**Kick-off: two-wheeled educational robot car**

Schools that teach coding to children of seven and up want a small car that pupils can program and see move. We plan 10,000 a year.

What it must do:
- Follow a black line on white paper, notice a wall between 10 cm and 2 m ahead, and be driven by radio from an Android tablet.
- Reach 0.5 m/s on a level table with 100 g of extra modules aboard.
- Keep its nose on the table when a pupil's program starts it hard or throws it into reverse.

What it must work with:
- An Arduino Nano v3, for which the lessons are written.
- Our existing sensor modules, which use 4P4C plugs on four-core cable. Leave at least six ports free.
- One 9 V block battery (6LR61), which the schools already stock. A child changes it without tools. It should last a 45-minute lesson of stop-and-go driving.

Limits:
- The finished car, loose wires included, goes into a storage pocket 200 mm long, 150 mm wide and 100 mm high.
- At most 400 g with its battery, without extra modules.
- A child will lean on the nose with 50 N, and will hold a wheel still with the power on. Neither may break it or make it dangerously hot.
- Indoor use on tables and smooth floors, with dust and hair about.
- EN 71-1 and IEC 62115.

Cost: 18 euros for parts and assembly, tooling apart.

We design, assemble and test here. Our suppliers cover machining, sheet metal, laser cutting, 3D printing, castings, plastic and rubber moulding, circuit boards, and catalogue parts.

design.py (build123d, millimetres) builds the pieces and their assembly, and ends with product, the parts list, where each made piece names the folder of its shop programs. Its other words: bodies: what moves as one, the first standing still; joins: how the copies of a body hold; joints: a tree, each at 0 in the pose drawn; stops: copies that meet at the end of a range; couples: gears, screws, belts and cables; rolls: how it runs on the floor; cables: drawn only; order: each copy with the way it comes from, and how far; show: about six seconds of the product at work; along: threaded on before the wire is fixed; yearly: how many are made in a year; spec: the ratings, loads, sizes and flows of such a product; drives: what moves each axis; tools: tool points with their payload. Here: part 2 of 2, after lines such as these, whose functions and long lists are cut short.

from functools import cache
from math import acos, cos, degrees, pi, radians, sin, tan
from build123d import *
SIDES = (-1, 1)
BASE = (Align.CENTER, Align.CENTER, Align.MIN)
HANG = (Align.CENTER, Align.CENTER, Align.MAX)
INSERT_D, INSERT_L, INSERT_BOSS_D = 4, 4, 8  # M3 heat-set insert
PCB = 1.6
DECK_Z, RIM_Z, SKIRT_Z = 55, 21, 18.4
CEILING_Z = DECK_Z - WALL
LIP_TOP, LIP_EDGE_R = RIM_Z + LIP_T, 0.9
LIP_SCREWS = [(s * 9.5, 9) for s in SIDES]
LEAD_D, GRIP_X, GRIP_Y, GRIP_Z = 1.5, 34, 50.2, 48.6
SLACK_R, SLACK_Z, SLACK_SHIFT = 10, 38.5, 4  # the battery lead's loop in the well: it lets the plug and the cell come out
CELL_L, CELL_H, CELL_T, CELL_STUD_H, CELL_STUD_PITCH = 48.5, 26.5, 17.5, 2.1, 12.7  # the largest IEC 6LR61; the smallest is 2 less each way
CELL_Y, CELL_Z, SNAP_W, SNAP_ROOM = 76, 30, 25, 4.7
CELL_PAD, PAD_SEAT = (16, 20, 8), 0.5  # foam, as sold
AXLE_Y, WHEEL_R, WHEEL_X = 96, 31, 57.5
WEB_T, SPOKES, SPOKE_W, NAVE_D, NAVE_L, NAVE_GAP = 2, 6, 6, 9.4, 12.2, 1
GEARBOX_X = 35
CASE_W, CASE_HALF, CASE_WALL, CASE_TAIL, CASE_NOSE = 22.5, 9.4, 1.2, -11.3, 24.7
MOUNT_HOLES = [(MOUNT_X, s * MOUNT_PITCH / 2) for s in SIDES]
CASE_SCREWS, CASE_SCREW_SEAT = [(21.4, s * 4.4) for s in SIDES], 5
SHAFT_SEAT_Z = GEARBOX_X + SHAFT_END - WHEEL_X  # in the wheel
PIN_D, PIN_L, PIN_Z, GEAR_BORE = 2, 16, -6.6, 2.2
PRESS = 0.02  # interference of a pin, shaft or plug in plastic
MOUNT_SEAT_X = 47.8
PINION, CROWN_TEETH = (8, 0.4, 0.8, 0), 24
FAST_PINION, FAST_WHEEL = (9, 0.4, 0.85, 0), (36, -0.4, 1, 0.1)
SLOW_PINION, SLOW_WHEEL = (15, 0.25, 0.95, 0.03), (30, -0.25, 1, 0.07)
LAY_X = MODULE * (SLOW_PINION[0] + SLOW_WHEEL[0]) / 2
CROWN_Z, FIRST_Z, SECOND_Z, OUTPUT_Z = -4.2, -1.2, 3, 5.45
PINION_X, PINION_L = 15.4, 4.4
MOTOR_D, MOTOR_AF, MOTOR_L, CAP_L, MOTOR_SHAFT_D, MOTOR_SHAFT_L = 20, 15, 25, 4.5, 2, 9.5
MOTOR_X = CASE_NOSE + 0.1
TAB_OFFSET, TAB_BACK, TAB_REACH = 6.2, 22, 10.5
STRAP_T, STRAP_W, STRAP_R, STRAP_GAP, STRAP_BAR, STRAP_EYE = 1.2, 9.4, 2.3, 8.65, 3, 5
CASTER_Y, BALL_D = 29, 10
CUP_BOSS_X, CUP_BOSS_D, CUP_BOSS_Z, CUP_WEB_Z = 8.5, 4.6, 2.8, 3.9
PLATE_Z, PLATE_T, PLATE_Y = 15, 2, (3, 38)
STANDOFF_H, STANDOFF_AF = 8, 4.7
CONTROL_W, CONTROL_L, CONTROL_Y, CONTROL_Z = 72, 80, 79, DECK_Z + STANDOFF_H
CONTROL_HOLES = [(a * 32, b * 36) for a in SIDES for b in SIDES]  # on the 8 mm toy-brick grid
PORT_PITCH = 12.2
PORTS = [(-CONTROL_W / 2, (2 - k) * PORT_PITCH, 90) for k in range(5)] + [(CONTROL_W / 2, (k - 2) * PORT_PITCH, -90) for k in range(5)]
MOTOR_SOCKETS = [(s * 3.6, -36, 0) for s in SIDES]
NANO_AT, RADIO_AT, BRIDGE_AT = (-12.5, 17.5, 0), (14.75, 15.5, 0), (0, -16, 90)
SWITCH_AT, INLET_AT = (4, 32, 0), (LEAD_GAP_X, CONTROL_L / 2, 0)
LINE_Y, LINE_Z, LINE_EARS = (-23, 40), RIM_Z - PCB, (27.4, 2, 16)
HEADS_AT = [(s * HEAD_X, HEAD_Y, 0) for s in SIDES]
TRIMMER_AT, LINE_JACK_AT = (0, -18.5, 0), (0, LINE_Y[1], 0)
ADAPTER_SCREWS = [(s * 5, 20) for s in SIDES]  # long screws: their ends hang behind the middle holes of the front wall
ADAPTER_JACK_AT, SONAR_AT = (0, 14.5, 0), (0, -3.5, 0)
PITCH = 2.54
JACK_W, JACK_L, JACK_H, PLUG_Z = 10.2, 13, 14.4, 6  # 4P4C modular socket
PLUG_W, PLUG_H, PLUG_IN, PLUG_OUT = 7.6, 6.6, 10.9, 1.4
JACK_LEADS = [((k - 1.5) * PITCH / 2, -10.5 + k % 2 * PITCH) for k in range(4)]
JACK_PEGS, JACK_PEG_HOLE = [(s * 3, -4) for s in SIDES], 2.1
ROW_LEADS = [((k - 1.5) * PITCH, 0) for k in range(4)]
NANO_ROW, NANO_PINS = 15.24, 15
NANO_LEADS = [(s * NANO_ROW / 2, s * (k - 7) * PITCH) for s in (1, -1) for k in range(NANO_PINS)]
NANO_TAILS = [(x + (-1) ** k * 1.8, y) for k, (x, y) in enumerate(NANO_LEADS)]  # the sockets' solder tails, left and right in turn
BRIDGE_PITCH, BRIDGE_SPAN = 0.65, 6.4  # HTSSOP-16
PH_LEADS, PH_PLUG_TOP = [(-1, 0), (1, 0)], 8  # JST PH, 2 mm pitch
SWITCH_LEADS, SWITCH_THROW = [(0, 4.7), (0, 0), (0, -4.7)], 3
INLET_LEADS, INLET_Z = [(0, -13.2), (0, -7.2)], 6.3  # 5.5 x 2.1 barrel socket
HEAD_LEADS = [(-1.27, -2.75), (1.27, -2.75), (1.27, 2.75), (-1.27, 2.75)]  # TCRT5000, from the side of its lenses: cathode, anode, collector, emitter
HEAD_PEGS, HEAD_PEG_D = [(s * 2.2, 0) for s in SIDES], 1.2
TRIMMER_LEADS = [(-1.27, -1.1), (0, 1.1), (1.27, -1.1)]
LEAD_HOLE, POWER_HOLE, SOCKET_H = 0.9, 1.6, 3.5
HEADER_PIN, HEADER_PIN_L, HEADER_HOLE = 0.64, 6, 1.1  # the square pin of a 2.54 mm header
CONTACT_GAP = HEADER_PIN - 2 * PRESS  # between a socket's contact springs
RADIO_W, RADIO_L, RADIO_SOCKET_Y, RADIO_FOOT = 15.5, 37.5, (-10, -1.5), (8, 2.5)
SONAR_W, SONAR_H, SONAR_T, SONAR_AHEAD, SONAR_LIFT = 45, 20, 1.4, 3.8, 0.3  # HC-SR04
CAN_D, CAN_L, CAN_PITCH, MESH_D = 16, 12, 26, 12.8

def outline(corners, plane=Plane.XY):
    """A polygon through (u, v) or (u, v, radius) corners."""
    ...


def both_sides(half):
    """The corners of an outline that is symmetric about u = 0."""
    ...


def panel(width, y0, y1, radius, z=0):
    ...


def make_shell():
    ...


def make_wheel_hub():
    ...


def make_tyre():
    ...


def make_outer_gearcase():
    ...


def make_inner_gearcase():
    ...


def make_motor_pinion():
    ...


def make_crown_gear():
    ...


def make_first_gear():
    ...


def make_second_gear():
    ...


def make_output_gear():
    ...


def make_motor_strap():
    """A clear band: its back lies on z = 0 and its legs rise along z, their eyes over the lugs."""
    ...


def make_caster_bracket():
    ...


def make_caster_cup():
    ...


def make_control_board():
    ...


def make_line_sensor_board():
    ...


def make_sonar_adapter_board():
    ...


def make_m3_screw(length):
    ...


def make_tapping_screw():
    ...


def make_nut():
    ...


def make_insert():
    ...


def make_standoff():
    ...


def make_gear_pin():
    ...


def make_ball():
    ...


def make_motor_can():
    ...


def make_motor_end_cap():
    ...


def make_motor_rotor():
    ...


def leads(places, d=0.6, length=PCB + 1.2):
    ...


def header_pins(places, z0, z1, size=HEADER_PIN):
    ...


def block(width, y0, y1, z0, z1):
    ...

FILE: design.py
def make_modular_socket():
    """The mouth is at y = 0 and faces +y; the latch is on top."""
    top = PLUG_Z + PLUG_H / 2
    with BuildPart() as jack:
        body = [(JACK_W / 2 + 0.9, 0), (JACK_W / 2 + 0.9, 1.4), (JACK_W / 2, 2.6), (JACK_W / 2, JACK_H, 0.5)]
        extrude(outline(both_sides(body), Plane.XZ), JACK_L)
        add(block(PLUG_W + 0.1, -PLUG_IN, 0, PLUG_Z - PLUG_H / 2, top + 0.05), mode=Mode.SUBTRACT)
        add(block(6.4, -PLUG_IN, 0, top, top + 1.1), mode=Mode.SUBTRACT)
        add(block(3.6, -PLUG_IN, 0, top, JACK_H - 1.2), mode=Mode.SUBTRACT)
        add(block(7.6, -JACK_L, -1.5, top + 1.1, JACK_H - 1.2), mode=Mode.SUBTRACT)
        with Locations([((k - 1.5) * 1.02, -JACK_L, 5.7) for k in range(4)]):
            Box(0.6, 1.6, 2.4, mode=Mode.SUBTRACT)
        add(leads(JACK_LEADS) + leads(JACK_PEGS, JACK_PEG_HOLE - 0.1))
    return jack.part


def make_modular_plug():
    top = PLUG_Z + PLUG_H / 2
    with BuildPart() as plug:
        add(block(PLUG_W, -PLUG_IN, PLUG_OUT, PLUG_Z - PLUG_H / 2, top))
        latch = [(0.4 - PLUG_IN, top), (2 - PLUG_IN, top), (PLUG_OUT, top + 1.4), (PLUG_OUT, top + 2), (0.4 - PLUG_IN, top + 0.5)]
        extrude(outline(latch, Plane.YZ), 3, both=True)
        with Locations([(s * 2.6, -1.55, top) for s in SIDES]):
            Box(2, 5, 3, align=(Align.CENTER, Align.MIN, Align.MIN), mode=Mode.SUBTRACT)
    return plug.part


def make_motor_socket():
    with BuildPart() as socket:
        add(block(5.9, -2.25, 2.25, 0, 6))
        add([block(4.9, -1.75, 1.75, 1.5, 6), block(1.2, -2.25, 0, 2.5, 6)], mode=Mode.SUBTRACT)
        add(leads(PH_LEADS))
    return socket.part


def make_motor_plug():
    with BuildPart() as plug:
        add([block(4.9 + 2 * PRESS, -1.75, 1.75, 1.5, 6.2), block(5.8, -2.25, 2.25, 6.2, PH_PLUG_TOP), block(1, -2.25, 0, 3, 6.2)])
    return plug.part


def make_nano_socket():
    """A low pass-through strip: the header's pins go right through it and through the board, so that the Nano lies low."""
    row_x = NANO_ROW / 2
    with BuildPart() as strip:
        Box(PITCH, NANO_PINS * PITCH, SOCKET_H, align=BASE)
        with Locations([(x - row_x, y) for x, y in NANO_TAILS[:NANO_PINS]]):
            Box(1.4, 0.6, 0.25, align=BASE)
        add(header_pins([(x - row_x, y) for x, y in NANO_LEADS[:NANO_PINS]], 0, SOCKET_H, CONTACT_GAP), mode=Mode.SUBTRACT)
    return strip.part


def radio_pins(length, size=HEADER_PIN):
    """The radio's four pins, which lie along the board."""
    return [Pos(x, 0, PITCH / 2) * block(size, RADIO_SOCKET_Y[0], RADIO_SOCKET_Y[0] + length, -size / 2, size / 2) for x, _ in ROW_LEADS]


def make_radio_socket():
    """An angled strip, its mouth toward -y. The board stops a radio that is offered upside down."""
    with BuildPart() as strip:
        add(block(4 * PITCH, *RADIO_SOCKET_Y, 0, PITCH))
        add(radio_pins(HEADER_PIN_L + 0.5, CONTACT_GAP), mode=Mode.SUBTRACT)
        add([Pos(X=x) * block(HEADER_PIN, RADIO_SOCKET_Y[1], HEADER_PIN / 2, 1, 1.6) for x, _ in ROW_LEADS] + header_pins(ROW_LEADS, -PCB - 1.2, 1))
    return strip.part


def make_nano():
    """Arduino Nano, 18 x 43 mm, on its two pin headers."""
    with BuildPart() as nano:
        add(block(18, -21.6, 21.6, 2.5, 3.7))
        with Locations([(s * NANO_ROW / 2, 0) for s in SIDES]):
            Box(PITCH, NANO_PINS * PITCH, 2.5, align=BASE)
        add(header_pins(NANO_LEADS, -HEADER_PIN_L, 0))
        with Locations((0, 4, 3.7)):
            Box(7, 7, 1, rotation=(0, 0, 45), align=BASE)
        add(block(5, -8.5, -5, 3.7, 5.5))
    return nano.part


def make_nano_usb_socket():
    with BuildPart() as usb:
        add(block(7.7, 14, 23, 3.7, 7.6))
        add(block(6.9, 16, 23, 4.1, 7.2), mode=Mode.SUBTRACT)
    return usb.part


def make_radio():
    """HC-06 Bluetooth module on its carrier, with an angled header underneath."""
    rear, top = RADIO_SOCKET_Y[0], PITCH + 1.2
    front = rear - RADIO_L
    with BuildPart() as radio:
        add([block(4 * PITCH, rear - PITCH, rear, 0.05, PITCH), block(RADIO_W, front, rear, PITCH, top), *radio_pins(HEADER_PIN_L)])
        add([block(13, front + 0.5, front + 27.5, top, top + 0.8), block(6, front + 18.5, front + 24.5, top, top + 1.8), block(8, front + 8.5, front + 16.5, top, top + 1.8)])
    return radio.part


def make_radio_foot():
    d, height = RADIO_FOOT
    with BuildPart() as foot:
        Cone(0.42 * d, d / 2, height, align=HANG)
    return foot.part


def make_motor_driver():
    """DRV8833 in a 16-pin HTSSOP package, soldered on its thermal pad."""
    with BuildPart() as chip:
        add(block(4.4, -2.5, 2.5, 0, 1.1))
        chamfer(chip.edges().group_by(Axis.Z)[-1], 0.15)
        with GridLocations(1, BRIDGE_PITCH, 1, 8):
            Box(BRIDGE_SPAN, 0.25, 0.3, align=BASE)
    return chip.part


def make_switch_body():
    with BuildPart() as switch:
        add(block(6.7, -6.35, 6.35, 0, 6.4))
        add([block(5.2, -3 - SWITCH_THROW / 2, 3 + SWITCH_THROW / 2, 3, 5.6), block(4, -2 - SWITCH_THROW / 2, 2 + SWITCH_THROW / 2, 5, 6.4)], mode=Mode.SUBTRACT)
        add(leads(SWITCH_LEADS, 1.3))
    return switch.part


def make_switch_slider():
    with BuildPart() as slider:
        add([block(5.1, -3, 3, 3.03, 5.55), block(3.9, -1.95, 1.95, 5.55, 10.2)])
    return slider.part


def make_power_socket():
    """The mouth is at y = 0 and faces +y."""
    with BuildPart() as socket:
        extrude(outline(both_sides([(4.5, 0), (4.5, INLET_Z + 4.2, 4.2)]), Plane.XZ), 14.2)
        add(block(9, -3.5, 0, 0, 10.8))
        with Locations(Plane.XZ * Pos(0, INLET_Z)):
            Cylinder(2.75, 9.5, align=BASE, mode=Mode.SUBTRACT)
        add(leads(INLET_LEADS, 1.3))
    return socket.part


def make_power_plug():
    """An angled barrel plug; its lead leaves downward."""
    with BuildPart() as plug:
        with Locations(Plane.XZ * Pos(0, INLET_Z)):
            Cylinder(2.75, 9.5, align=BASE)
            Cylinder(4.3, 10.5, align=HANG)
        with Locations((0, 6, INLET_Z)):
            Cone(2.4, 3.8, 14, align=HANG)
    return plug.part


def make_line_head():
    """An infrared emitter and a phototransistor in one holder."""
    with BuildPart() as head:
        extrude(panel(5.8, -5.1, 5.1, 1), 3.8)
        chamfer(head.edges().group_by(Axis.Z)[-1], 0.8)
        for s in SIDES:
            with Locations((0, s * 2.2, 4.6)):
                Cylinder(1.5, 1, align=HANG)
                Sphere(1.5, arc_size1=0, align=BASE)
        add(leads(HEAD_PEGS, HEAD_PEG_D, PCB + 1.3))
        fillet(head.edges().group_by(Axis.Z)[0], 0.4)
    return head.part


def make_line_head_lead():
    """One of a head's four leads, with its cone of solder on the far side of the board."""
    with BuildPart() as lead:
        add(leads([(0, 0)], length=PCB + 2.6))
        with Locations((0, 0, -PCB - 0.02)):
            Cone(0.3, 0.43, 1.4, align=HANG)
    return lead.part


def make_trimmer():
    with BuildPart() as trimmer:
        Cylinder(2.1, 2.4, align=BASE)
        chamfer(trimmer.edges().group_by(Axis.Z)[-1], 0.2)
        extrude(panel(4.6, -2.3, 2.3, 0.6), 1.2)
        with Locations((0, 0, 2.4)):
            Box(2.4, 0.5, 1, mode=Mode.SUBTRACT)
        add(leads(TRIMMER_LEADS, 0.5, PCB + 0.6))
    return trimmer.part


# ================================================================ bought: HC-SR04, its face on z = 0 and looking along +z
SONAR_PINS_Y = 1.7 - SONAR_H / 2


def make_sonar_board():
    with BuildPart() as board:
        Box(SONAR_W, SONAR_H, SONAR_T, align=HANG)
        with GridLocations(SONAR_W - 3, SONAR_H - 3.2, 2, 2):
            Cylinder(0.9, 10, mode=Mode.SUBTRACT)
        add(header_pins([(x, SONAR_PINS_Y) for x, _ in ROW_LEADS], -SONAR_T, 0), mode=Mode.SUBTRACT)
        with Locations([(x, 2, -SONAR_T) for x in (-15, 0, 15)]):  # its three chips
            Box(3.9, 8.7, 1.5, align=HANG)
    return board.part


def make_sonar_header():
    """Four angled pins, soldered into the module and into the adapter. They alone hold the module up, and bend under a knock."""
    depth, tip = SONAR_T + SONAR_AHEAD, -SONAR_H / 2 - SONAR_LIFT - PCB - 1.3
    with BuildPart() as header:
        add(block(4 * PITCH, SONAR_PINS_Y - PITCH / 2, SONAR_PINS_Y + PITCH / 2, -SONAR_T - 2.5, -SONAR_T))
        add(header_pins([(x, SONAR_PINS_Y) for x, _ in ROW_LEADS], -depth, 0))
        with Locations([(x, SONAR_PINS_Y) for x, _ in ROW_LEADS]):
            Cone(0.95, 0.3, 1.3, align=BASE)
        add([Pos(x, 0, -depth) * block(HEADER_PIN, tip, SONAR_PINS_Y + HEADER_PIN / 2, -HEADER_PIN / 2, HEADER_PIN / 2) for x, _ in ROW_LEADS])
    return header.part


def make_sonar_can():
    r = CAN_D / 2
    section = [(0, 0), (r, 0), (r, CAN_L, 0.6), (MESH_D / 2, CAN_L), (MESH_D / 2, CAN_L - 0.4), (r - 0.5, CAN_L - 0.4), (r - 0.5, 4), (1, 4), (1, 7), (3.4, 9), (3, 9.2), (0, 7.8)]
    with BuildPart() as can:
        revolve(outline(section, Plane.XZ), Axis.Z)
    return can.part


def make_sonar_mesh():
    with BuildPart() as mesh:
        with BuildSketch():
            Circle(CAN_D / 2 - 0.5)
            grid = [Vector(a, b).rotate(Axis.Z, 45) for a in range(-7, 8) for b in range(-7, 8)]
            with Locations([p for p in grid if p.length < MESH_D / 2 - 0.2]):
                Rectangle(0.55, 0.55, rotation=45, mode=Mode.SUBTRACT)
        extrude(amount=-0.3)
    return mesh.part


def make_sonar_crystal():
    with BuildPart() as crystal:
        for length, width, height in ((10.8, 4.3, 0.6), (9.8, 3.4, 3.5)):
            with BuildSketch():
                SlotOverall(length, width)
            extrude(amount=height)
        fillet(crystal.edges().group_by(Axis.Z)[-1], 0.4)
    return crystal.part


# ================================================================ bought: battery, its studs toward +x
def make_battery():
    with BuildPart() as battery:
        extrude(panel(CELL_T, -CELL_H / 2, CELL_H / 2, 0.8).rotate(Axis((0, 0, 0), (1, 1, 1)), 120).moved(Pos(X=-CELL_L / 2)), CELL_L - CELL_STUD_H)
        for s, d in zip(SIDES, (5.7, 8.4)):
            with Locations(Plane.YZ * Pos(0, s * CELL_STUD_PITCH / 2, CELL_L / 2)):
                Cylinder(d / 2, CELL_STUD_H, align=HANG)
    return battery.part


def make_battery_snap():
    with BuildPart() as snap:
        with BuildSketch(Plane.YZ.offset(CELL_L / 2 - 1.2)):
            SlotOverall(SNAP_W, SNAP_W / 2, rotation=90)
        extrude(amount=4)
        for s, d in zip(SIDES, (5.7, 8.4)):
            with Locations(Plane.YZ * Pos(0, s * CELL_STUD_PITCH / 2, CELL_L / 2)):
                Cylinder(d / 2, CELL_STUD_H, align=HANG, mode=Mode.SUBTRACT)
    return snap.part


def make_cell_pad():
    """It presses the thinnest cell onto the hooks, and pushes a freed one out."""
    with BuildPart() as pad:
        Box(*CELL_PAD, align=HANG)
    return pad.part


# ================================================================ places
def on_board(board, at):
    return board * Pos(at[0], at[1], PCB) * Rot(Z=at[2])


FLIP = Rot(X=180)
GEARBOXES = [Location(Plane((s * GEARBOX_X, AXLE_Y, WHEEL_R), x_dir=(0, -1, 0), z_dir=(s, 0, 0))) for s in SIDES]
WHEELS = [g * Pos(Z=WHEEL_X - GEARBOX_X) for g in GEARBOXES]
MOTORS = [g * Location(Plane((MOTOR_X, 0, 0), x_dir=(0, -1, 0), z_dir=(-1, 0, 0))) for g in GEARBOXES]
STRAPS = [m * Pos(Z=-MOTOR_L - STRAP_T) * Rot(Z=90) for m in MOTORS]
CONTROL, LINE, ADAPTER = Pos(0, CONTROL_Y, CONTROL_Z), Pos(Z=LINE_Z), Pos(Z=DECK_Z)
JACKS = [on_board(CONTROL, at) for at in PORTS] + [on_board(LINE, LINE_JACK_AT), on_board(ADAPTER, ADAPTER_JACK_AT)]
PLUGGED = (5, 11, 6, 12)  # port 5 goes to the line sensor, port 6 to the distance sensor
SONAR = on_board(ADAPTER, SONAR_AT) * Pos(0, -SONAR_AHEAD - SONAR_T, SONAR_LIFT + SONAR_H / 2) * Rot(X=90)
HEADS = [LINE * Pos(x, y) * FLIP for x, y, _ in HEADS_AT]
NANO, RADIO, SWITCH, INLET = (on_board(CONTROL, at) for at in (NANO_AT, RADIO_AT, SWITCH_AT, INLET_AT))
CELL = Location(Plane((0, CELL_Y, CELL_Z + CELL_T / 2), x_dir=(0, 1, 0), z_dir=(1, 0, 0)))

if __name__ == "__main__":
    hub, tyre, outer_case, inner_case = make_wheel_hub(), make_tyre(), make_outer_gearcase(), make_inner_gearcase()
    pinion, crown, first, second, output = make_motor_pinion(), make_crown_gear(), make_first_gear(), make_second_gear(), make_output_gear()
    can, cap, rotor, strap, pin = make_motor_can(), make_motor_end_cap(), make_motor_rotor(), make_motor_strap(), make_gear_pin()
    jack, plug, motor_socket, motor_plug, nano_socket = make_modular_socket(), make_modular_plug(), make_motor_socket(), make_motor_plug(), make_nano_socket()
    head, head_lead, sonar_can, mesh = make_line_head(), make_line_head_lead(), make_sonar_can(), make_sonar_mesh()
    m3 = {length: make_m3_screw(length) for length in (5, 6, 10, 16, 25)}
    tapping, nut, insert, standoff = make_tapping_screw(), make_nut(), make_insert(), make_standoff()
    assembly = Compound(children=[
        Location() * make_shell(),  # Shell-1
        *[w * hub for w in WHEELS],  # Wheel hub
        *[w * tyre for w in WHEELS],  # Tyre
        *[w * Pos(Z=SHAFT_SEAT_Z + WEB_T) * tapping for w in WHEELS],  # Wheel screw
        *[g * outer_case for g in GEARBOXES],  # Outer gearcase
        *[g * FLIP * inner_case for g in GEARBOXES],  # Inner gearcase
        *[g * Pos(x, 0, PIN_Z) * pin for g in GEARBOXES for x in (0, LAY_X)],  # Gear pin
        *[g * Pos(LAY_X, 0, CROWN_Z) * crown for g in GEARBOXES],  # Crown gear
        *[g * Pos(Z=FIRST_Z) * first for g in GEARBOXES],  # First gear
        *[g * Pos(LAY_X, 0, SECOND_Z) * second for g in GEARBOXES],  # Second gear
        *[g * Pos(Z=OUTPUT_Z) * output for g in GEARBOXES],  # Output gear
        *[g * FLIP * Pos(x, y, CASE_SCREW_SEAT) * tapping for g in GEARBOXES for x, y in CASE_SCREWS],  # Case screw
        *[m * can for m in MOTORS],  # Motor can
        *[m * cap for m in MOTORS],  # Motor end cap
        *[m * rotor for m in MOTORS],  # Motor rotor
        *[m * Pos(Z=MOTOR_X - PINION_X - PINION_L) * pinion for m in MOTORS],  # Motor pinion
        *[place * strap for place in STRAPS],  # Motor strap
        *[g * Pos(x, y, MOUNT_SEAT_X - GEARBOX_X) * m3[25] for g in GEARBOXES for x, y in MOUNT_HOLES],  # Gearbox screw
        *[g * FLIP * Pos(x, -y, CASE_HALF) * nut for g in GEARBOXES for x, y in MOUNT_HOLES],  # Gearbox nut
        Pos(Y=CASTER_Y) * make_caster_bracket(),  # Caster bracket-1
        Pos(Y=CASTER_Y) * make_caster_cup(),  # Caster cup-1
        Pos(0, CASTER_Y, BALL_D / 2) * make_ball(),  # Caster ball-1
        *[Pos(s * CUP_BOSS_X, CASTER_Y, PLATE_Z + PLATE_T) * tapping for s in SIDES],  # Cup screw
        *[Pos(x, y, LIP_TOP) * m3[10] for x, y in LIP_SCREWS],  # Lip screw
        *[Pos(x, y, LINE_Z) * insert for x, y in LIP_SCREWS],  # Lip nut
        LINE * make_line_sensor_board(),  # Line sensor board-1
        *[h * head for h in HEADS],  # Line head
        *[h * Pos(x, y) * head_lead for h in HEADS for x, y in HEAD_LEADS],  # Line head lead
        on_board(LINE, TRIMMER_AT) * make_trimmer(),  # Trimmer-1
        ADAPTER * make_sonar_adapter_board(),  # Sonar adapter board-1
        *[Pos(x, y, DECK_Z + PCB) * m3[16] for x, y in ADAPTER_SCREWS],  # Adapter screw
        *[Pos(x, y, DECK_Z) * insert for x, y in ADAPTER_SCREWS],  # Adapter nut
        SONAR * make_sonar_board(),  # Sonar board-1
        SONAR * make_sonar_header(),  # Sonar header-1
        *[SONAR * Pos(s * CAN_PITCH / 2, 0.6) * sonar_can for s in SIDES],  # Sonar can
        *[SONAR * Pos(s * CAN_PITCH / 2, 0.6, CAN_L - 0.4) * mesh for s in SIDES],  # Sonar mesh
        SONAR * Pos(0, SONAR_H / 2 - 2.4) * make_sonar_crystal(),  # Sonar crystal-1
        *[Pos(x, CONTROL_Y + y, DECK_Z) * standoff for x, y in CONTROL_HOLES],  # Standoff
        *[Pos(x, CONTROL_Y + y, CEILING_Z) * FLIP * m3[6] for x, y in CONTROL_HOLES],  # Standoff screw
        *[CONTROL * Pos(x, y, PCB) * m3[5] for x, y in CONTROL_HOLES],  # Board screw
        CONTROL * make_control_board(),  # Control board-1
        *[j * jack for j in JACKS],  # Modular socket
        *[JACKS[k - 1] * plug for k in PLUGGED],  # Modular plug
        *[on_board(CONTROL, at) * motor_socket for at in MOTOR_SOCKETS],  # Motor socket
        *[on_board(CONTROL, at) * motor_plug for at in MOTOR_SOCKETS],  # Motor plug
        *[NANO * Rot(Z=a) * Pos(X=NANO_ROW / 2) * nano_socket for a in (180, 0)],  # Nano socket
        NANO * Pos(Z=SOCKET_H) * make_nano(),  # Nano-1
        NANO * Pos(Z=SOCKET_H) * make_nano_usb_socket(),  # Nano USB socket-1
        RADIO * make_radio_socket(),  # Radio socket-1
        RADIO * make_radio(),  # Radio-1
        RADIO * Pos(Y=RADIO_SOCKET_Y[0] - RADIO_L + RADIO_FOOT[0]) * FLIP * make_radio_foot(),  # Radio foot-1
        on_board(CONTROL, BRIDGE_AT) * make_motor_driver(),  # Motor driver-1
        SWITCH * make_switch_body(),  # Switch body-1
        SWITCH * Pos(Y=SWITCH_THROW / 2) * make_switch_slider(),  # Switch slider-1
        INLET * make_power_socket(),  # Power socket-1
        INLET * make_power_plug(),  # Power plug-1
        Pos(0, CELL_Y, CEILING_Z + PAD_SEAT) * make_cell_pad(),  # Cell pad-1
        CELL * make_battery(),  # Battery-1
        CELL * make_battery_snap(),  # Battery snap-1
    ])


# ================================================================ product
def way(points, d, finish):
    """A cable on the frame, through points; at each it follows the arc through that point and its neighbours."""
    points = [Vector(p) for p in points]
    steps = [b - a for a, b in zip(points, points[1:])]
    heads = [steps[0], *[a / a.length ** 2 + b / b.length ** 2 for a, b in zip(steps, steps[1:])], steps[-1]]
    return {"d": d, "finish": finish, "through": [["frame", [round(v, 2) for v in p], [round(v, 3) for v in h.normalized()]] for p, h in zip(points, heads)]}


def motor_lead(s, pin, arch, upper, finish):
    """From the motor plug over the side, through the notch and the fork, to the motor's upper or lower tab."""
    x, y, z = s * (MOTOR_SOCKETS[1][0] + pin), CONTROL_Y + MOTOR_SOCKETS[1][1], CONTROL_Z + PCB + PH_PLUG_TOP
    tab_x, tab_y = GEARBOX_X - TAB_REACH + 0.1, AXLE_Y - MOTOR_X - TAB_BACK
    grip_z = GRIP_Z + (-0.8 if upper else 0.8)
    down = [(GRIP_X + dx, GRIP_Y, grip_z) for dx in (3.5, 1.5, -1.5)]
    if upper:
        down += [(28, 49.9, 46.5), (25.3, 49.5, 43.4), (tab_x, tab_y, 40), (tab_x, tab_y, WHEEL_R + TAB_OFFSET + 0.8)]
    else:
        down += [(27.5, 50, 48.3), (23.3, 49.6, 44.5), (21.8, tab_y, 39), (22.2, tab_y, 33), (23.8, tab_y, 28), (tab_x, tab_y, WHEEL_R - TAB_OFFSET + 0.8)]
    return way([(x, y, z), (x, y, z + 3), *[(s * a, b, c) for a, b, c in arch + down]], LEAD_D, finish)


def port_tail(s, reach):
    """From the plug in port 5 or 6, down through the notch and in under the deck."""
    x, y, z = CONTROL_W / 2 + PLUG_OUT, CONTROL_Y - 2 * PORT_PITCH, CONTROL_Z + PCB + PLUG_Z
    bends = ((x, y, z), (x + 0.1, y, z), (x + 5.3, y + 0.5, z - 2.3), (reach, y + 1.5, z - 8.5), (reach, y + 3, 57), (reach - 2.6, y + 4.5, 51.2), (reach - 8.5, y + 6, 48.3))
    return [(s * a, b, c) for a, b, c in bends]


def battery_lead(offset, finish):
    """From the barrel plug down into the well, round a loop of slack, and through the gap in the well's front wall to the end of the snap."""
    x, y, z = (INLET * Pos(offset, 6, INLET_Z - 14)).position
    snap_x, snap_y, snap_z = SNAP_W / 2 - 0.1, CELL_Y + CELL_L / 2 + 1, CELL_Z + CELL_T / 2
    loop = [(x + SLACK_SHIFT * a / 270, y + SLACK_R * (1 - cos(radians(a))), SLACK_Z - SLACK_R * sin(radians(a))) for a in range(0, 271, 45)]
    back_x, back_z = loop[-1][0], loop[-1][2]
    return way([(x, y, z), (x, y, z - 1), (x, y, back_z), *loop, (back_x, y, back_z), (back_x, y - 7, 47.6), (back_x, y - 13.5, 44), (back_x, snap_y + 5.5 - offset / 2, 40.4),
                (snap_x + 4.6, snap_y + 0.9 - offset, snap_z + 0.3), (snap_x + 1, snap_y - offset, snap_z), (snap_x, snap_y - offset, snap_z)], 1.3, finish)


RED, BLACK, GREY = "#d8281c plastic", "black plastic", "#9a958c plastic"
YELLOW, WHITE, SOLDER_MASK = "#f2c200 plastic", "white plastic", "#1c1c1c plastic"
LINE_PLUG = (0, LINE_Y[1] + PLUG_OUT, RIM_Z + PLUG_Z)
SONAR_PLUG = (0, ADAPTER_JACK_AT[1] + PLUG_OUT, DECK_Z + PCB + PLUG_Z)
SIDE_NAMES = ("left", "right")
MOTOR_NAME = "TT gearmotor: 130-size DC motor and 48:1 gearbox, single shaft, 6 V, 200 rpm, 0.2 A free, 1.2 A stalled"
SONAR_NAME = "HC-SR04 ultrasonic module, 5 V 15 mA"
NANO_NAME = "Arduino Nano v3 module, 5 V"
SWITCH_NAME = "slide switch SS-12D10, 3 A"
HEAD_NAME = "reflective infrared sensor, TCRT5000 pattern, 20 mA"
GEARMOTOR_PARTS = {  # copies in one gearmotor, finish, material, grams
    "Outer gearcase": (1, YELLOW, "ABS", 3.3), "Inner gearcase": (1, YELLOW, "ABS", 3.4), "Case screw": (2, "zinc steel", "cold-heading steel C10C", 0.3),
    "Motor pinion": (1, WHITE, "acetal (POM)", 0.1), "Crown gear": (1, WHITE, "PA6", 0.3), "First gear": (1, WHITE, "acetal (POM)", 0.9),
    "Second gear": (1, WHITE, "PA6", 0.5), "Output gear": (1, WHITE, "acetal (POM)", 0.8), "Gear pin": (2, "steel", "steel C45", 0.4),
    "Motor can": (1, "zinc steel", "steel DC01", 10.5), "Motor end cap": (1, "#3a3a36 plastic", "PA6", 1.3), "Motor rotor": (1, "steel", "steel C45", 5.5),
    "Motor strap": (1, "clear", "PVC", 0.7),
}


def copies(name, count, first=1):
    return [f"{name}-{k}" for k in range(first, first + count)]


def bought(name, finish, material, grams, **more):
    return {"bought": name, "finish": finish, "material": material, "grams": grams, **more}


def put(names, direction=None, travel=20):
    names = [names] if isinstance(names, str) else names
    return {"put": names, "from": list(direction), "travel": travel} if direction else {"put": names}


UP, DOWN, AHEAD, BEHIND = (0, 0, 1), (0, 0, -1), (0, -1, 0), (0, 1, 0)
bodies, joints, couples, drives, joins, gearmotors, wheels = {"frame": ["Shell-1"]}, [], [], [], [], [], []
for k, (s, side) in enumerate(zip(SIDES, SIDE_NAMES), 1):
    out, inward, lay_y = (s, 0, 0), (-s, 0, 0), AXLE_Y - LAY_X
    train = [  # joint, copies, a point of its axis, the axis, turns for one turn of the joint before it, the two gears that mesh
        ("wheel", ["Wheel hub", "Tyre", "Wheel screw", "Output gear"], (s * (GEARBOX_X + CASE_HALF + 1), AXLE_Y), [1, 0, 0], None, None),
        ("second gear", ["Second gear"], (s * (GEARBOX_X + SECOND_Z + 2), lay_y), [1, 0, 0], -SLOW_WHEEL[0] / SLOW_PINION[0], ("Second gear", "Output gear")),
        ("first gear", ["First gear"], (s * (GEARBOX_X + FIRST_Z + 3), AXLE_Y), [1, 0, 0], -SLOW_WHEEL[0] / SLOW_PINION[0], ("First gear", "Second gear")),
        ("crown gear", ["Crown gear"], (s * (GEARBOX_X + CROWN_Z + 3), lay_y), [1, 0, 0], -FAST_WHEEL[0] / FAST_PINION[0], ("Crown gear", "First gear")),
        ("rotor", ["Motor rotor", "Motor pinion"], (s * GEARBOX_X, AXLE_Y - MOTOR_X), [0, -1, 0], s * CROWN_TEETH / PINION[0], ("Motor pinion", "Crown gear")),
    ]
    for name, members, at, axis, ratio, pair in train:
        if ratio:
            couples.append({"follows": f"{side} {name}", "drive": joints[-1]["name"], "ratio": ratio, "between": [f"{p}-{k}" for p in pair]})
        bodies[f"{side} {name}"] = [f"{m}-{k}" for m in members]
        joints.append({"name": f"{side} {name}", "type": "hinge", "on": "frame", "moves": f"{side} {name}", "at": [*at, WHEEL_R], "axis": axis})
    # The gearmotor stalls at 0.08 N m and 1.2 A; the driver chops at 1 A, which leaves 0.064. The tyres slip at about 0.03 N m.
    drives.append({"joint": f"{side} wheel", "by": [f"Motor can-{k}", f"Motor rotor-{k}"], "rated": 0.03, "peak": 0.064, "speed": 1200, "brake": False})
    # The tyre is stretched 2 % over the rim and its ridge
    joins.append([f"Tyre-{k}", f"Wheel hub-{k}", "press"])
    # The gearmotor comes greased, with its leads soldered on
    unit = [copy for name, (count, *_) in GEARMOTOR_PARTS.items() for copy in copies(name, count, count * (k - 1) + 1)]
    gearmotors += [{"put": unit, "path": [[-s * 8, 0, 0], [0, 0, -35]]},
                   put(copies("Gearbox screw", 2, 2 * k - 1), out, 30), put(copies("Gearbox nut", 2, 2 * k - 1), inward, 6)]
    wheels += [{"group": f"{side} tyred wheel", "steps": [put(f"Wheel hub-{k}"), put(f"Tyre-{k}", out)]}, put(f"@{side} tyred wheel", out), put(f"Wheel screw-{k}", out)]

bodies |= {"ball": ["Caster ball-1"], "switch": ["Switch slider-1"]}
joints += [
    # The ball turns without end about every axis
    {"name": "caster", "type": "ball", "on": "frame", "moves": "ball", "at": [0, CASTER_Y, BALL_D / 2], "axis": [1, 0, 0], "range": [-180, 180]},
    # Off at the rear, on at the front; the switch has its own detent.
    {"name": "power switch", "type": "slide", "on": "frame", "moves": "switch", "at": list((SWITCH * Pos(Z=4.3)).position), "axis": list(AHEAD), "range": [0, SWITCH_THROW],
     "holds_by": ["Switch slider-1", "Switch body-1"]},
]
ON_CONTROL = [*copies("Modular socket", 10), *copies("Motor socket", 2), *copies("Nano socket", 2), "Radio socket-1", "Power socket-1", "Motor driver-1"]
joins += [
    *[[part, "Control board-1", "solder"] for part in ON_CONTROL + ["Switch body-1"]],
    *[[part, "Line sensor board-1", "solder"] for part in ["Modular socket-11", "Trimmer-1", *copies("Line head lead", 8)]],
    *[[part, "Sonar adapter board-1", "solder"] for part in ("Modular socket-12", "Sonar header-1")],
    *[[f"Modular plug-{k}", f"Modular socket-{port}", "snap"] for k, port in enumerate(PLUGGED, 1)],
    # Plugs, modules and the battery snap are held by their spring contacts and pull off by hand
    *[[f"Motor plug-{k}", f"Motor socket-{k}", "press"] for k in (1, 2)],
    *[["Nano-1", f"Nano socket-{k}", "press"] for k in (1, 2)],
    ["Radio-1", "Radio socket-1", "press"], ["Power plug-1", "Power socket-1", "press"], ["Battery snap-1", "Battery-1", "press"], ["Battery-1", "Shell-1", "snap"],
    # The inserts are heat-set; pad and foot are self-adhesive
    *[[f"{name} nut-{k}", host, "press"] for name, host in (("Lip", "Caster bracket-1"), ("Adapter", "Shell-1")) for k in (1, 2)],
    ["Cell pad-1", "Shell-1", "glue"], ["Radio foot-1", "Control board-1", "glue"],
]

product = {
    "name": "Two-wheeled educational robot car",
    "yearly": 10000,
    "pieces": {
        "Shell": {"folder": "shell", "material": "ABS", "finish": YELLOW},
        "Wheel hub": {"folder": "wheel_hub", "material": "ABS", "finish": BLACK},
        "Tyre": {"folder": "tyre", "material": "TPE", "finish": "black rubber"},
        "Caster bracket": {"folder": "caster_bracket", "material": "acetal (POM)", "finish": "#46320f plastic"},
        "Caster cup": {"folder": "caster_cup", "material": "PC", "finish": "#8a5c1c plastic"},
        "Control board": {"folder": "control_board", "material": "FR4", "finish": SOLDER_MASK},
        "Line sensor board": {"folder": "line_sensor_board", "material": "FR4", "finish": SOLDER_MASK},
        "Sonar adapter board": {"folder": "sonar_adapter_board", "material": "FR4", "finish": SOLDER_MASK},
        **{name: {"bought": "TAPPING 2x10"} for name in ("Wheel screw", "Cup screw")},
        "Gearbox nut": {"bought": "ISO4032 M3"},
        **{name: {"bought": f"INSERT M3x{INSERT_L}"} for name in ("Lip nut", "Adapter nut")},
        # Gearbox, lip and adapter screws carry a nylon locking patch (DIN 267-28)
        **{name: {"bought": f"ISO7045 M3x{length}"} for name, length in (("Board screw", 5), ("Standoff screw", 6), ("Lip screw", 10), ("Adapter screw", 16), ("Gearbox screw", 25))},
        "Caster ball": {"bought": f"BALL {BALL_D}"},
        "Standoff": bought("brass hexagon spacer M3 x 8, tapped through", "brass", "brass C360", 0.8,
                           threads=[{"male": False, "d": 3, "pitch": 0.5, "from": [0, 0, 0], "to": [0, 0, STANDOFF_H]}]),
        **{name: bought(MOTOR_NAME, *rest) for name, (_, *rest) in GEARMOTOR_PARTS.items()},
        "Line head": bought(HEAD_NAME, "#2b2b30 plastic", "PC", 0.3),
        "Line head lead": bought(HEAD_NAME, "tin", "copper", 0.01),
        "Trimmer": bought("trimmer potentiometer 10k, 4.4 mm", "#b98a62 plastic", "PA6", 0.15),
        "Sonar board": bought(SONAR_NAME, "#0a4f8c paint", "FR4", 3.6),
        "Sonar header": bought(SONAR_NAME, "tin", "brass C260", 0.3),
        "Sonar can": bought(SONAR_NAME, "aluminium", "aluminium 5052-H32", 2),
        "Sonar mesh": bought(SONAR_NAME, "blackened steel", "stainless steel 304", 0.1),
        "Sonar crystal": bought(SONAR_NAME, "nickel", "steel DC01", 0.5),
        "Modular socket": bought("4P4C modular socket, side entry, 1.5 A", BLACK, "PBT-GF30", 1.7),

        "Modular plug": bought("4P4C modular plug on flat four-core cable", "clear", "PC", 0.9),
        "Motor socket": bought("JST PH header B2B-PH-K, 2 A", WHITE, "PA6", 0.15),
        "Motor plug": bought("JST PH plug PHR-2, 2 A", WHITE, "PA6", 0.15),
        "Nano socket": bought("pass-through socket strip 1 x 15, 2.54 mm, 3.5 high, surface-mount, for 0.64 square pins", BLACK, "PBT-GF30", 0.9),
        "Nano": bought(NANO_NAME, "#14549c paint", "FR4", 6),
        "Nano USB socket": bought(NANO_NAME, "nickel", "steel DC01", 0.7),
        "Radio socket": bought("angled socket strip 1 x 4, 2.54 mm, 8.5 deep, for 0.64 square pins", BLACK, "PBT-GF30", 0.4),
        "Radio": bought("HC-06 Bluetooth module, 5 V 40 mA", "#14549c paint", "FR4", 3.5),
        "Radio foot": {"bought": "FOOT {}x{}".format(*RADIO_FOOT)},
        "Motor driver": bought("DRV8833PWPR dual H-bridge, HTSSOP-16, 2.7 to 10.8 V, 1.5 A, 2 A peak", BLACK, "bakelite", 0.07),
        "Switch body": bought(SWITCH_NAME, "nickel", "steel DC01", 1.3),
        "Switch slider": bought(SWITCH_NAME, BLACK, "acetal (POM)", 0.2),
        "Power socket": bought("DC barrel socket 5.5 x 2.1, 3 A", BLACK, "PBT-GF30", 1.5),
        "Power plug": bought("angled DC barrel plug 5.5 x 2.1, 3 A", BLACK, "PVC", 3),
        "Battery": bought("9 V alkaline battery 6LR61, 550 mAh", "#26282c paint", "steel DC01", 45),
        "Cell pad": bought("self-adhesive soft foam pad {} x {} x {}".format(*CELL_PAD), "black rubber", "foam", 0.1),
        "Battery snap": bought("9 V battery snap", BLACK, "PVC", 1.5),
    },
    "bodies": bodies,
    "joins": joins,
    "joints": joints,
    "stops": [{"joint": "power switch", "at": at, "between": ["Switch slider-1", "Switch body-1"]} for at in (0, SWITCH_THROW)],
    "couples": couples,
    "drives": drives,
    "tools": [{"on": "Shell-1", "at": [0, CONTROL_Y - 20, DECK_Z], "payload_kg": 0.1}],
    "rolls": {"along": list(AHEAD), "wheels": [["left wheel", "Tyre-1"], ["right wheel", "Tyre-2"], ["caster.turn", "Caster ball-1"]]},
    # Rails:
    #   9 V, 0.5 A running and 2.1 A with both motors stalled: battery, snap lead, barrel plug, 1.1 A resettable fuse, slide switch, MOSFET against
    #     a reversed battery. A double stall pulls it down to 4.8 V on a new cell (2 ohm) and 3.4 V on a used one (7.5 V, 2.5 ohm).
    #   5 V, 0.15 A: from a 78M05, to the Nano, the radio and pin 1 of the ten ports. An MT3608 booster holds the regulator's input at 7.2 V
    #     until the 9 V rail is down to 2 V. USB feeds this rail alone: the booster's diode keeps it from the motors, so the switch always stops them.
    # Each motor: one half of the DRV8833 (1.5 A, 2 A peak; a 0.2 ohm shunt makes it chop at 1 A), a 0.5 A resettable fuse, a JST PH plug and a red and black pair.
    #   The program holds the mean voltage to 6 V by pulse width, ramps it over 0.3 s from rest to full speed, reads the shunts on A6 and A7, and stops a motor that draws over 0.7 A for half a second.
    # Line sensor: port 5, by a four-core cable wired pin to pin. Distance sensor: port 6, likewise. There are no brakes, encoders or fans.
    # The two sensor cables are flat, 5 x 2.3 mm, and are given by their thickness
    "cables": [
        motor_lead(-1, 1, [(6, 43, 82), (9.5, 43, 86.4), (14.5, 43.2, 87.2), (22, 44, 83.4), (35, 45.5, 75.3), (45.5, 48, 67.5), (50.5, 50.6, 60), (49.6, 51.2, 53.4), (44.5, 51, 49.9)], False, BLACK),
        motor_lead(-1, -1, [(3.8, 42.6, 82), (7.2, 41.6, 86.2), (12.4, 41.4, 86.8), (21, 42.2, 81.8), (35, 43.8, 72.8), (44.6, 46, 65.5), (49.8, 48.6, 59), (49.2, 49.2, 52.5), (44.5, 49.4, 48.5)], True, RED),
        motor_lead(1, -1, [(2.7, 42.6, 79), (4.6, 41.8, 83.7), (9.4, 41.4, 85.3), (15.5, 41.6, 82.4), (24, 42.4, 76), (36, 44, 68.3), (45.8, 47, 62), (49.6, 48.8, 56.8), (48.6, 49.2, 51.4), (44, 49.4, 48.4)], True, BLACK),
        motor_lead(1, 1, [(4.9, 43.2, 78.6), (7.4, 43.4, 83), (12.2, 43.6, 84.4), (22, 44.4, 80.6), (36, 46, 72.6), (44, 48.6, 66), (47.9, 51, 59), (47.5, 51.2, 53.8), (43.4, 51, 50.1)], False, RED),
        way(port_tail(-1, 45.5) + [(-29, 60.4, 48.4), (-22, 55.5, 49.2), (-16.5, 49.6, 49.6), (-9, 47.4, 49.2), (-3, 47.6, 46.2), (0, 48.2, 40.4), (0.3, 48.5, 34), (0.1, 46.4, 29),
                                   (0, LINE_PLUG[1] + 0.1, LINE_PLUG[2]), LINE_PLUG], 2.3, GREY),
        way(port_tail(1, 46.3) + [(30, 60.8, 47.8), (22.5, 56.4, 45.2), (18.6, 49, 40), (13.4, 44.6, 34.8), (5, 43.6, 32.2), (-5, 43.6, 31.9), (-12.6, 43, 33.9), (-16.4, 41, 39.5), (-15.8, 37.4, 47),
                                  (-13.4, 33.8, 54), (-10, 32, 60), (-4.5, 29.4, SONAR_PLUG[2]), (-0.5, 24, SONAR_PLUG[2]), (0, SONAR_PLUG[1] + 1, SONAR_PLUG[2]), SONAR_PLUG], 2.3, GREY),
        battery_lead(-0.8, RED), battery_lead(0.8, BLACK),
    ],
    "order": [
        put("Shell-1"), put(copies("Adapter nut", 2), UP), put("Cell pad-1", DOWN, 40),
        put(copies("Standoff", 4), UP), put(copies("Standoff screw", 4), DOWN, 40),
        *gearmotors,
        {"group": "line sensor", "steps": [put("Line sensor board-1"), put(["Modular socket-11", "Trimmer-1"], UP),
                                           *[put([f"Line head-{k}", *copies("Line head lead", 4, 4 * k - 3)], DOWN) for k in (1, 2)]]},
        {"group": "caster bracket", "steps": [put("Caster bracket-1"), put(copies("Lip nut", 2), UP)]},
        {"group": "nose", "steps": [put("Caster cup-1"), put("Caster ball-1", UP), put("@caster bracket", UP), put(copies("Cup screw", 2), UP), put("@line sensor", UP)]},
        put("@nose", DOWN, 25), put(copies("Lip screw", 2), UP, 45),
        {"group": "distance sensor", "steps": [put("Sonar adapter board-1"), put("Modular socket-12", UP),
                                               put(["Sonar board-1", "Sonar header-1", "Sonar crystal-1", *copies("Sonar can", 2), *copies("Sonar mesh", 2)], UP)]},
        put("@distance sensor", UP), put(copies("Adapter screw", 2), UP, 25),
        {"put": ["Modular plug-2"], "path": [[0, 14, 0], [0, 0, -35]]}, {"put": ["Modular plug-4"], "path": [[0, 14, 0], [0, 0, 25]]},
        {"group": "controller", "steps": [put("Control board-1"), put(ON_CONTROL[::2], UP), put(ON_CONTROL[1::2], UP), put(["Switch body-1", "Switch slider-1"], UP),
                                          put("Radio foot-1", UP)]},
        put("@controller", UP), put(copies("Board screw", 4), UP),
        put(["Nano-1", "Nano USB socket-1"], UP), {"put": ["Radio-1"], "path": [[0, -HEADER_PIN_L - 1, 0], [0, 0, 20]]}, put(copies("Motor plug", 2), UP),
        put("Modular plug-1", (-1, 0, 0), 14), put("Modular plug-3", (1, 0, 0), 14),
        *wheels,
        {"group": "battery", "steps": [put("Battery-1"), put("Battery snap-1", BEHIND, 6)]},
        put("@battery", DOWN, 40), put("Power plug-1", BEHIND, 12),
    ],
    "show": [
        {"move": {"power switch": SWITCH_THROW}, "seconds": 0.5},
        {"move": {"roll": 300}, "seconds": 2},
        {"move": {"roll": 180}, "seconds": 1.2},
        {"move": {"roll": 400}, "seconds": 1.8},
    ],
    "spec": {"grams": 350, "volts": 9, "size": [130, 175, 79],
             "loads": [{"on": "Shell-1", "newtons": 50, "way": list(DOWN), "at": [26, CASTER_Y, DECK_Z]}, {"joint": "left wheel", "newton_metres": 0.08}]},
}
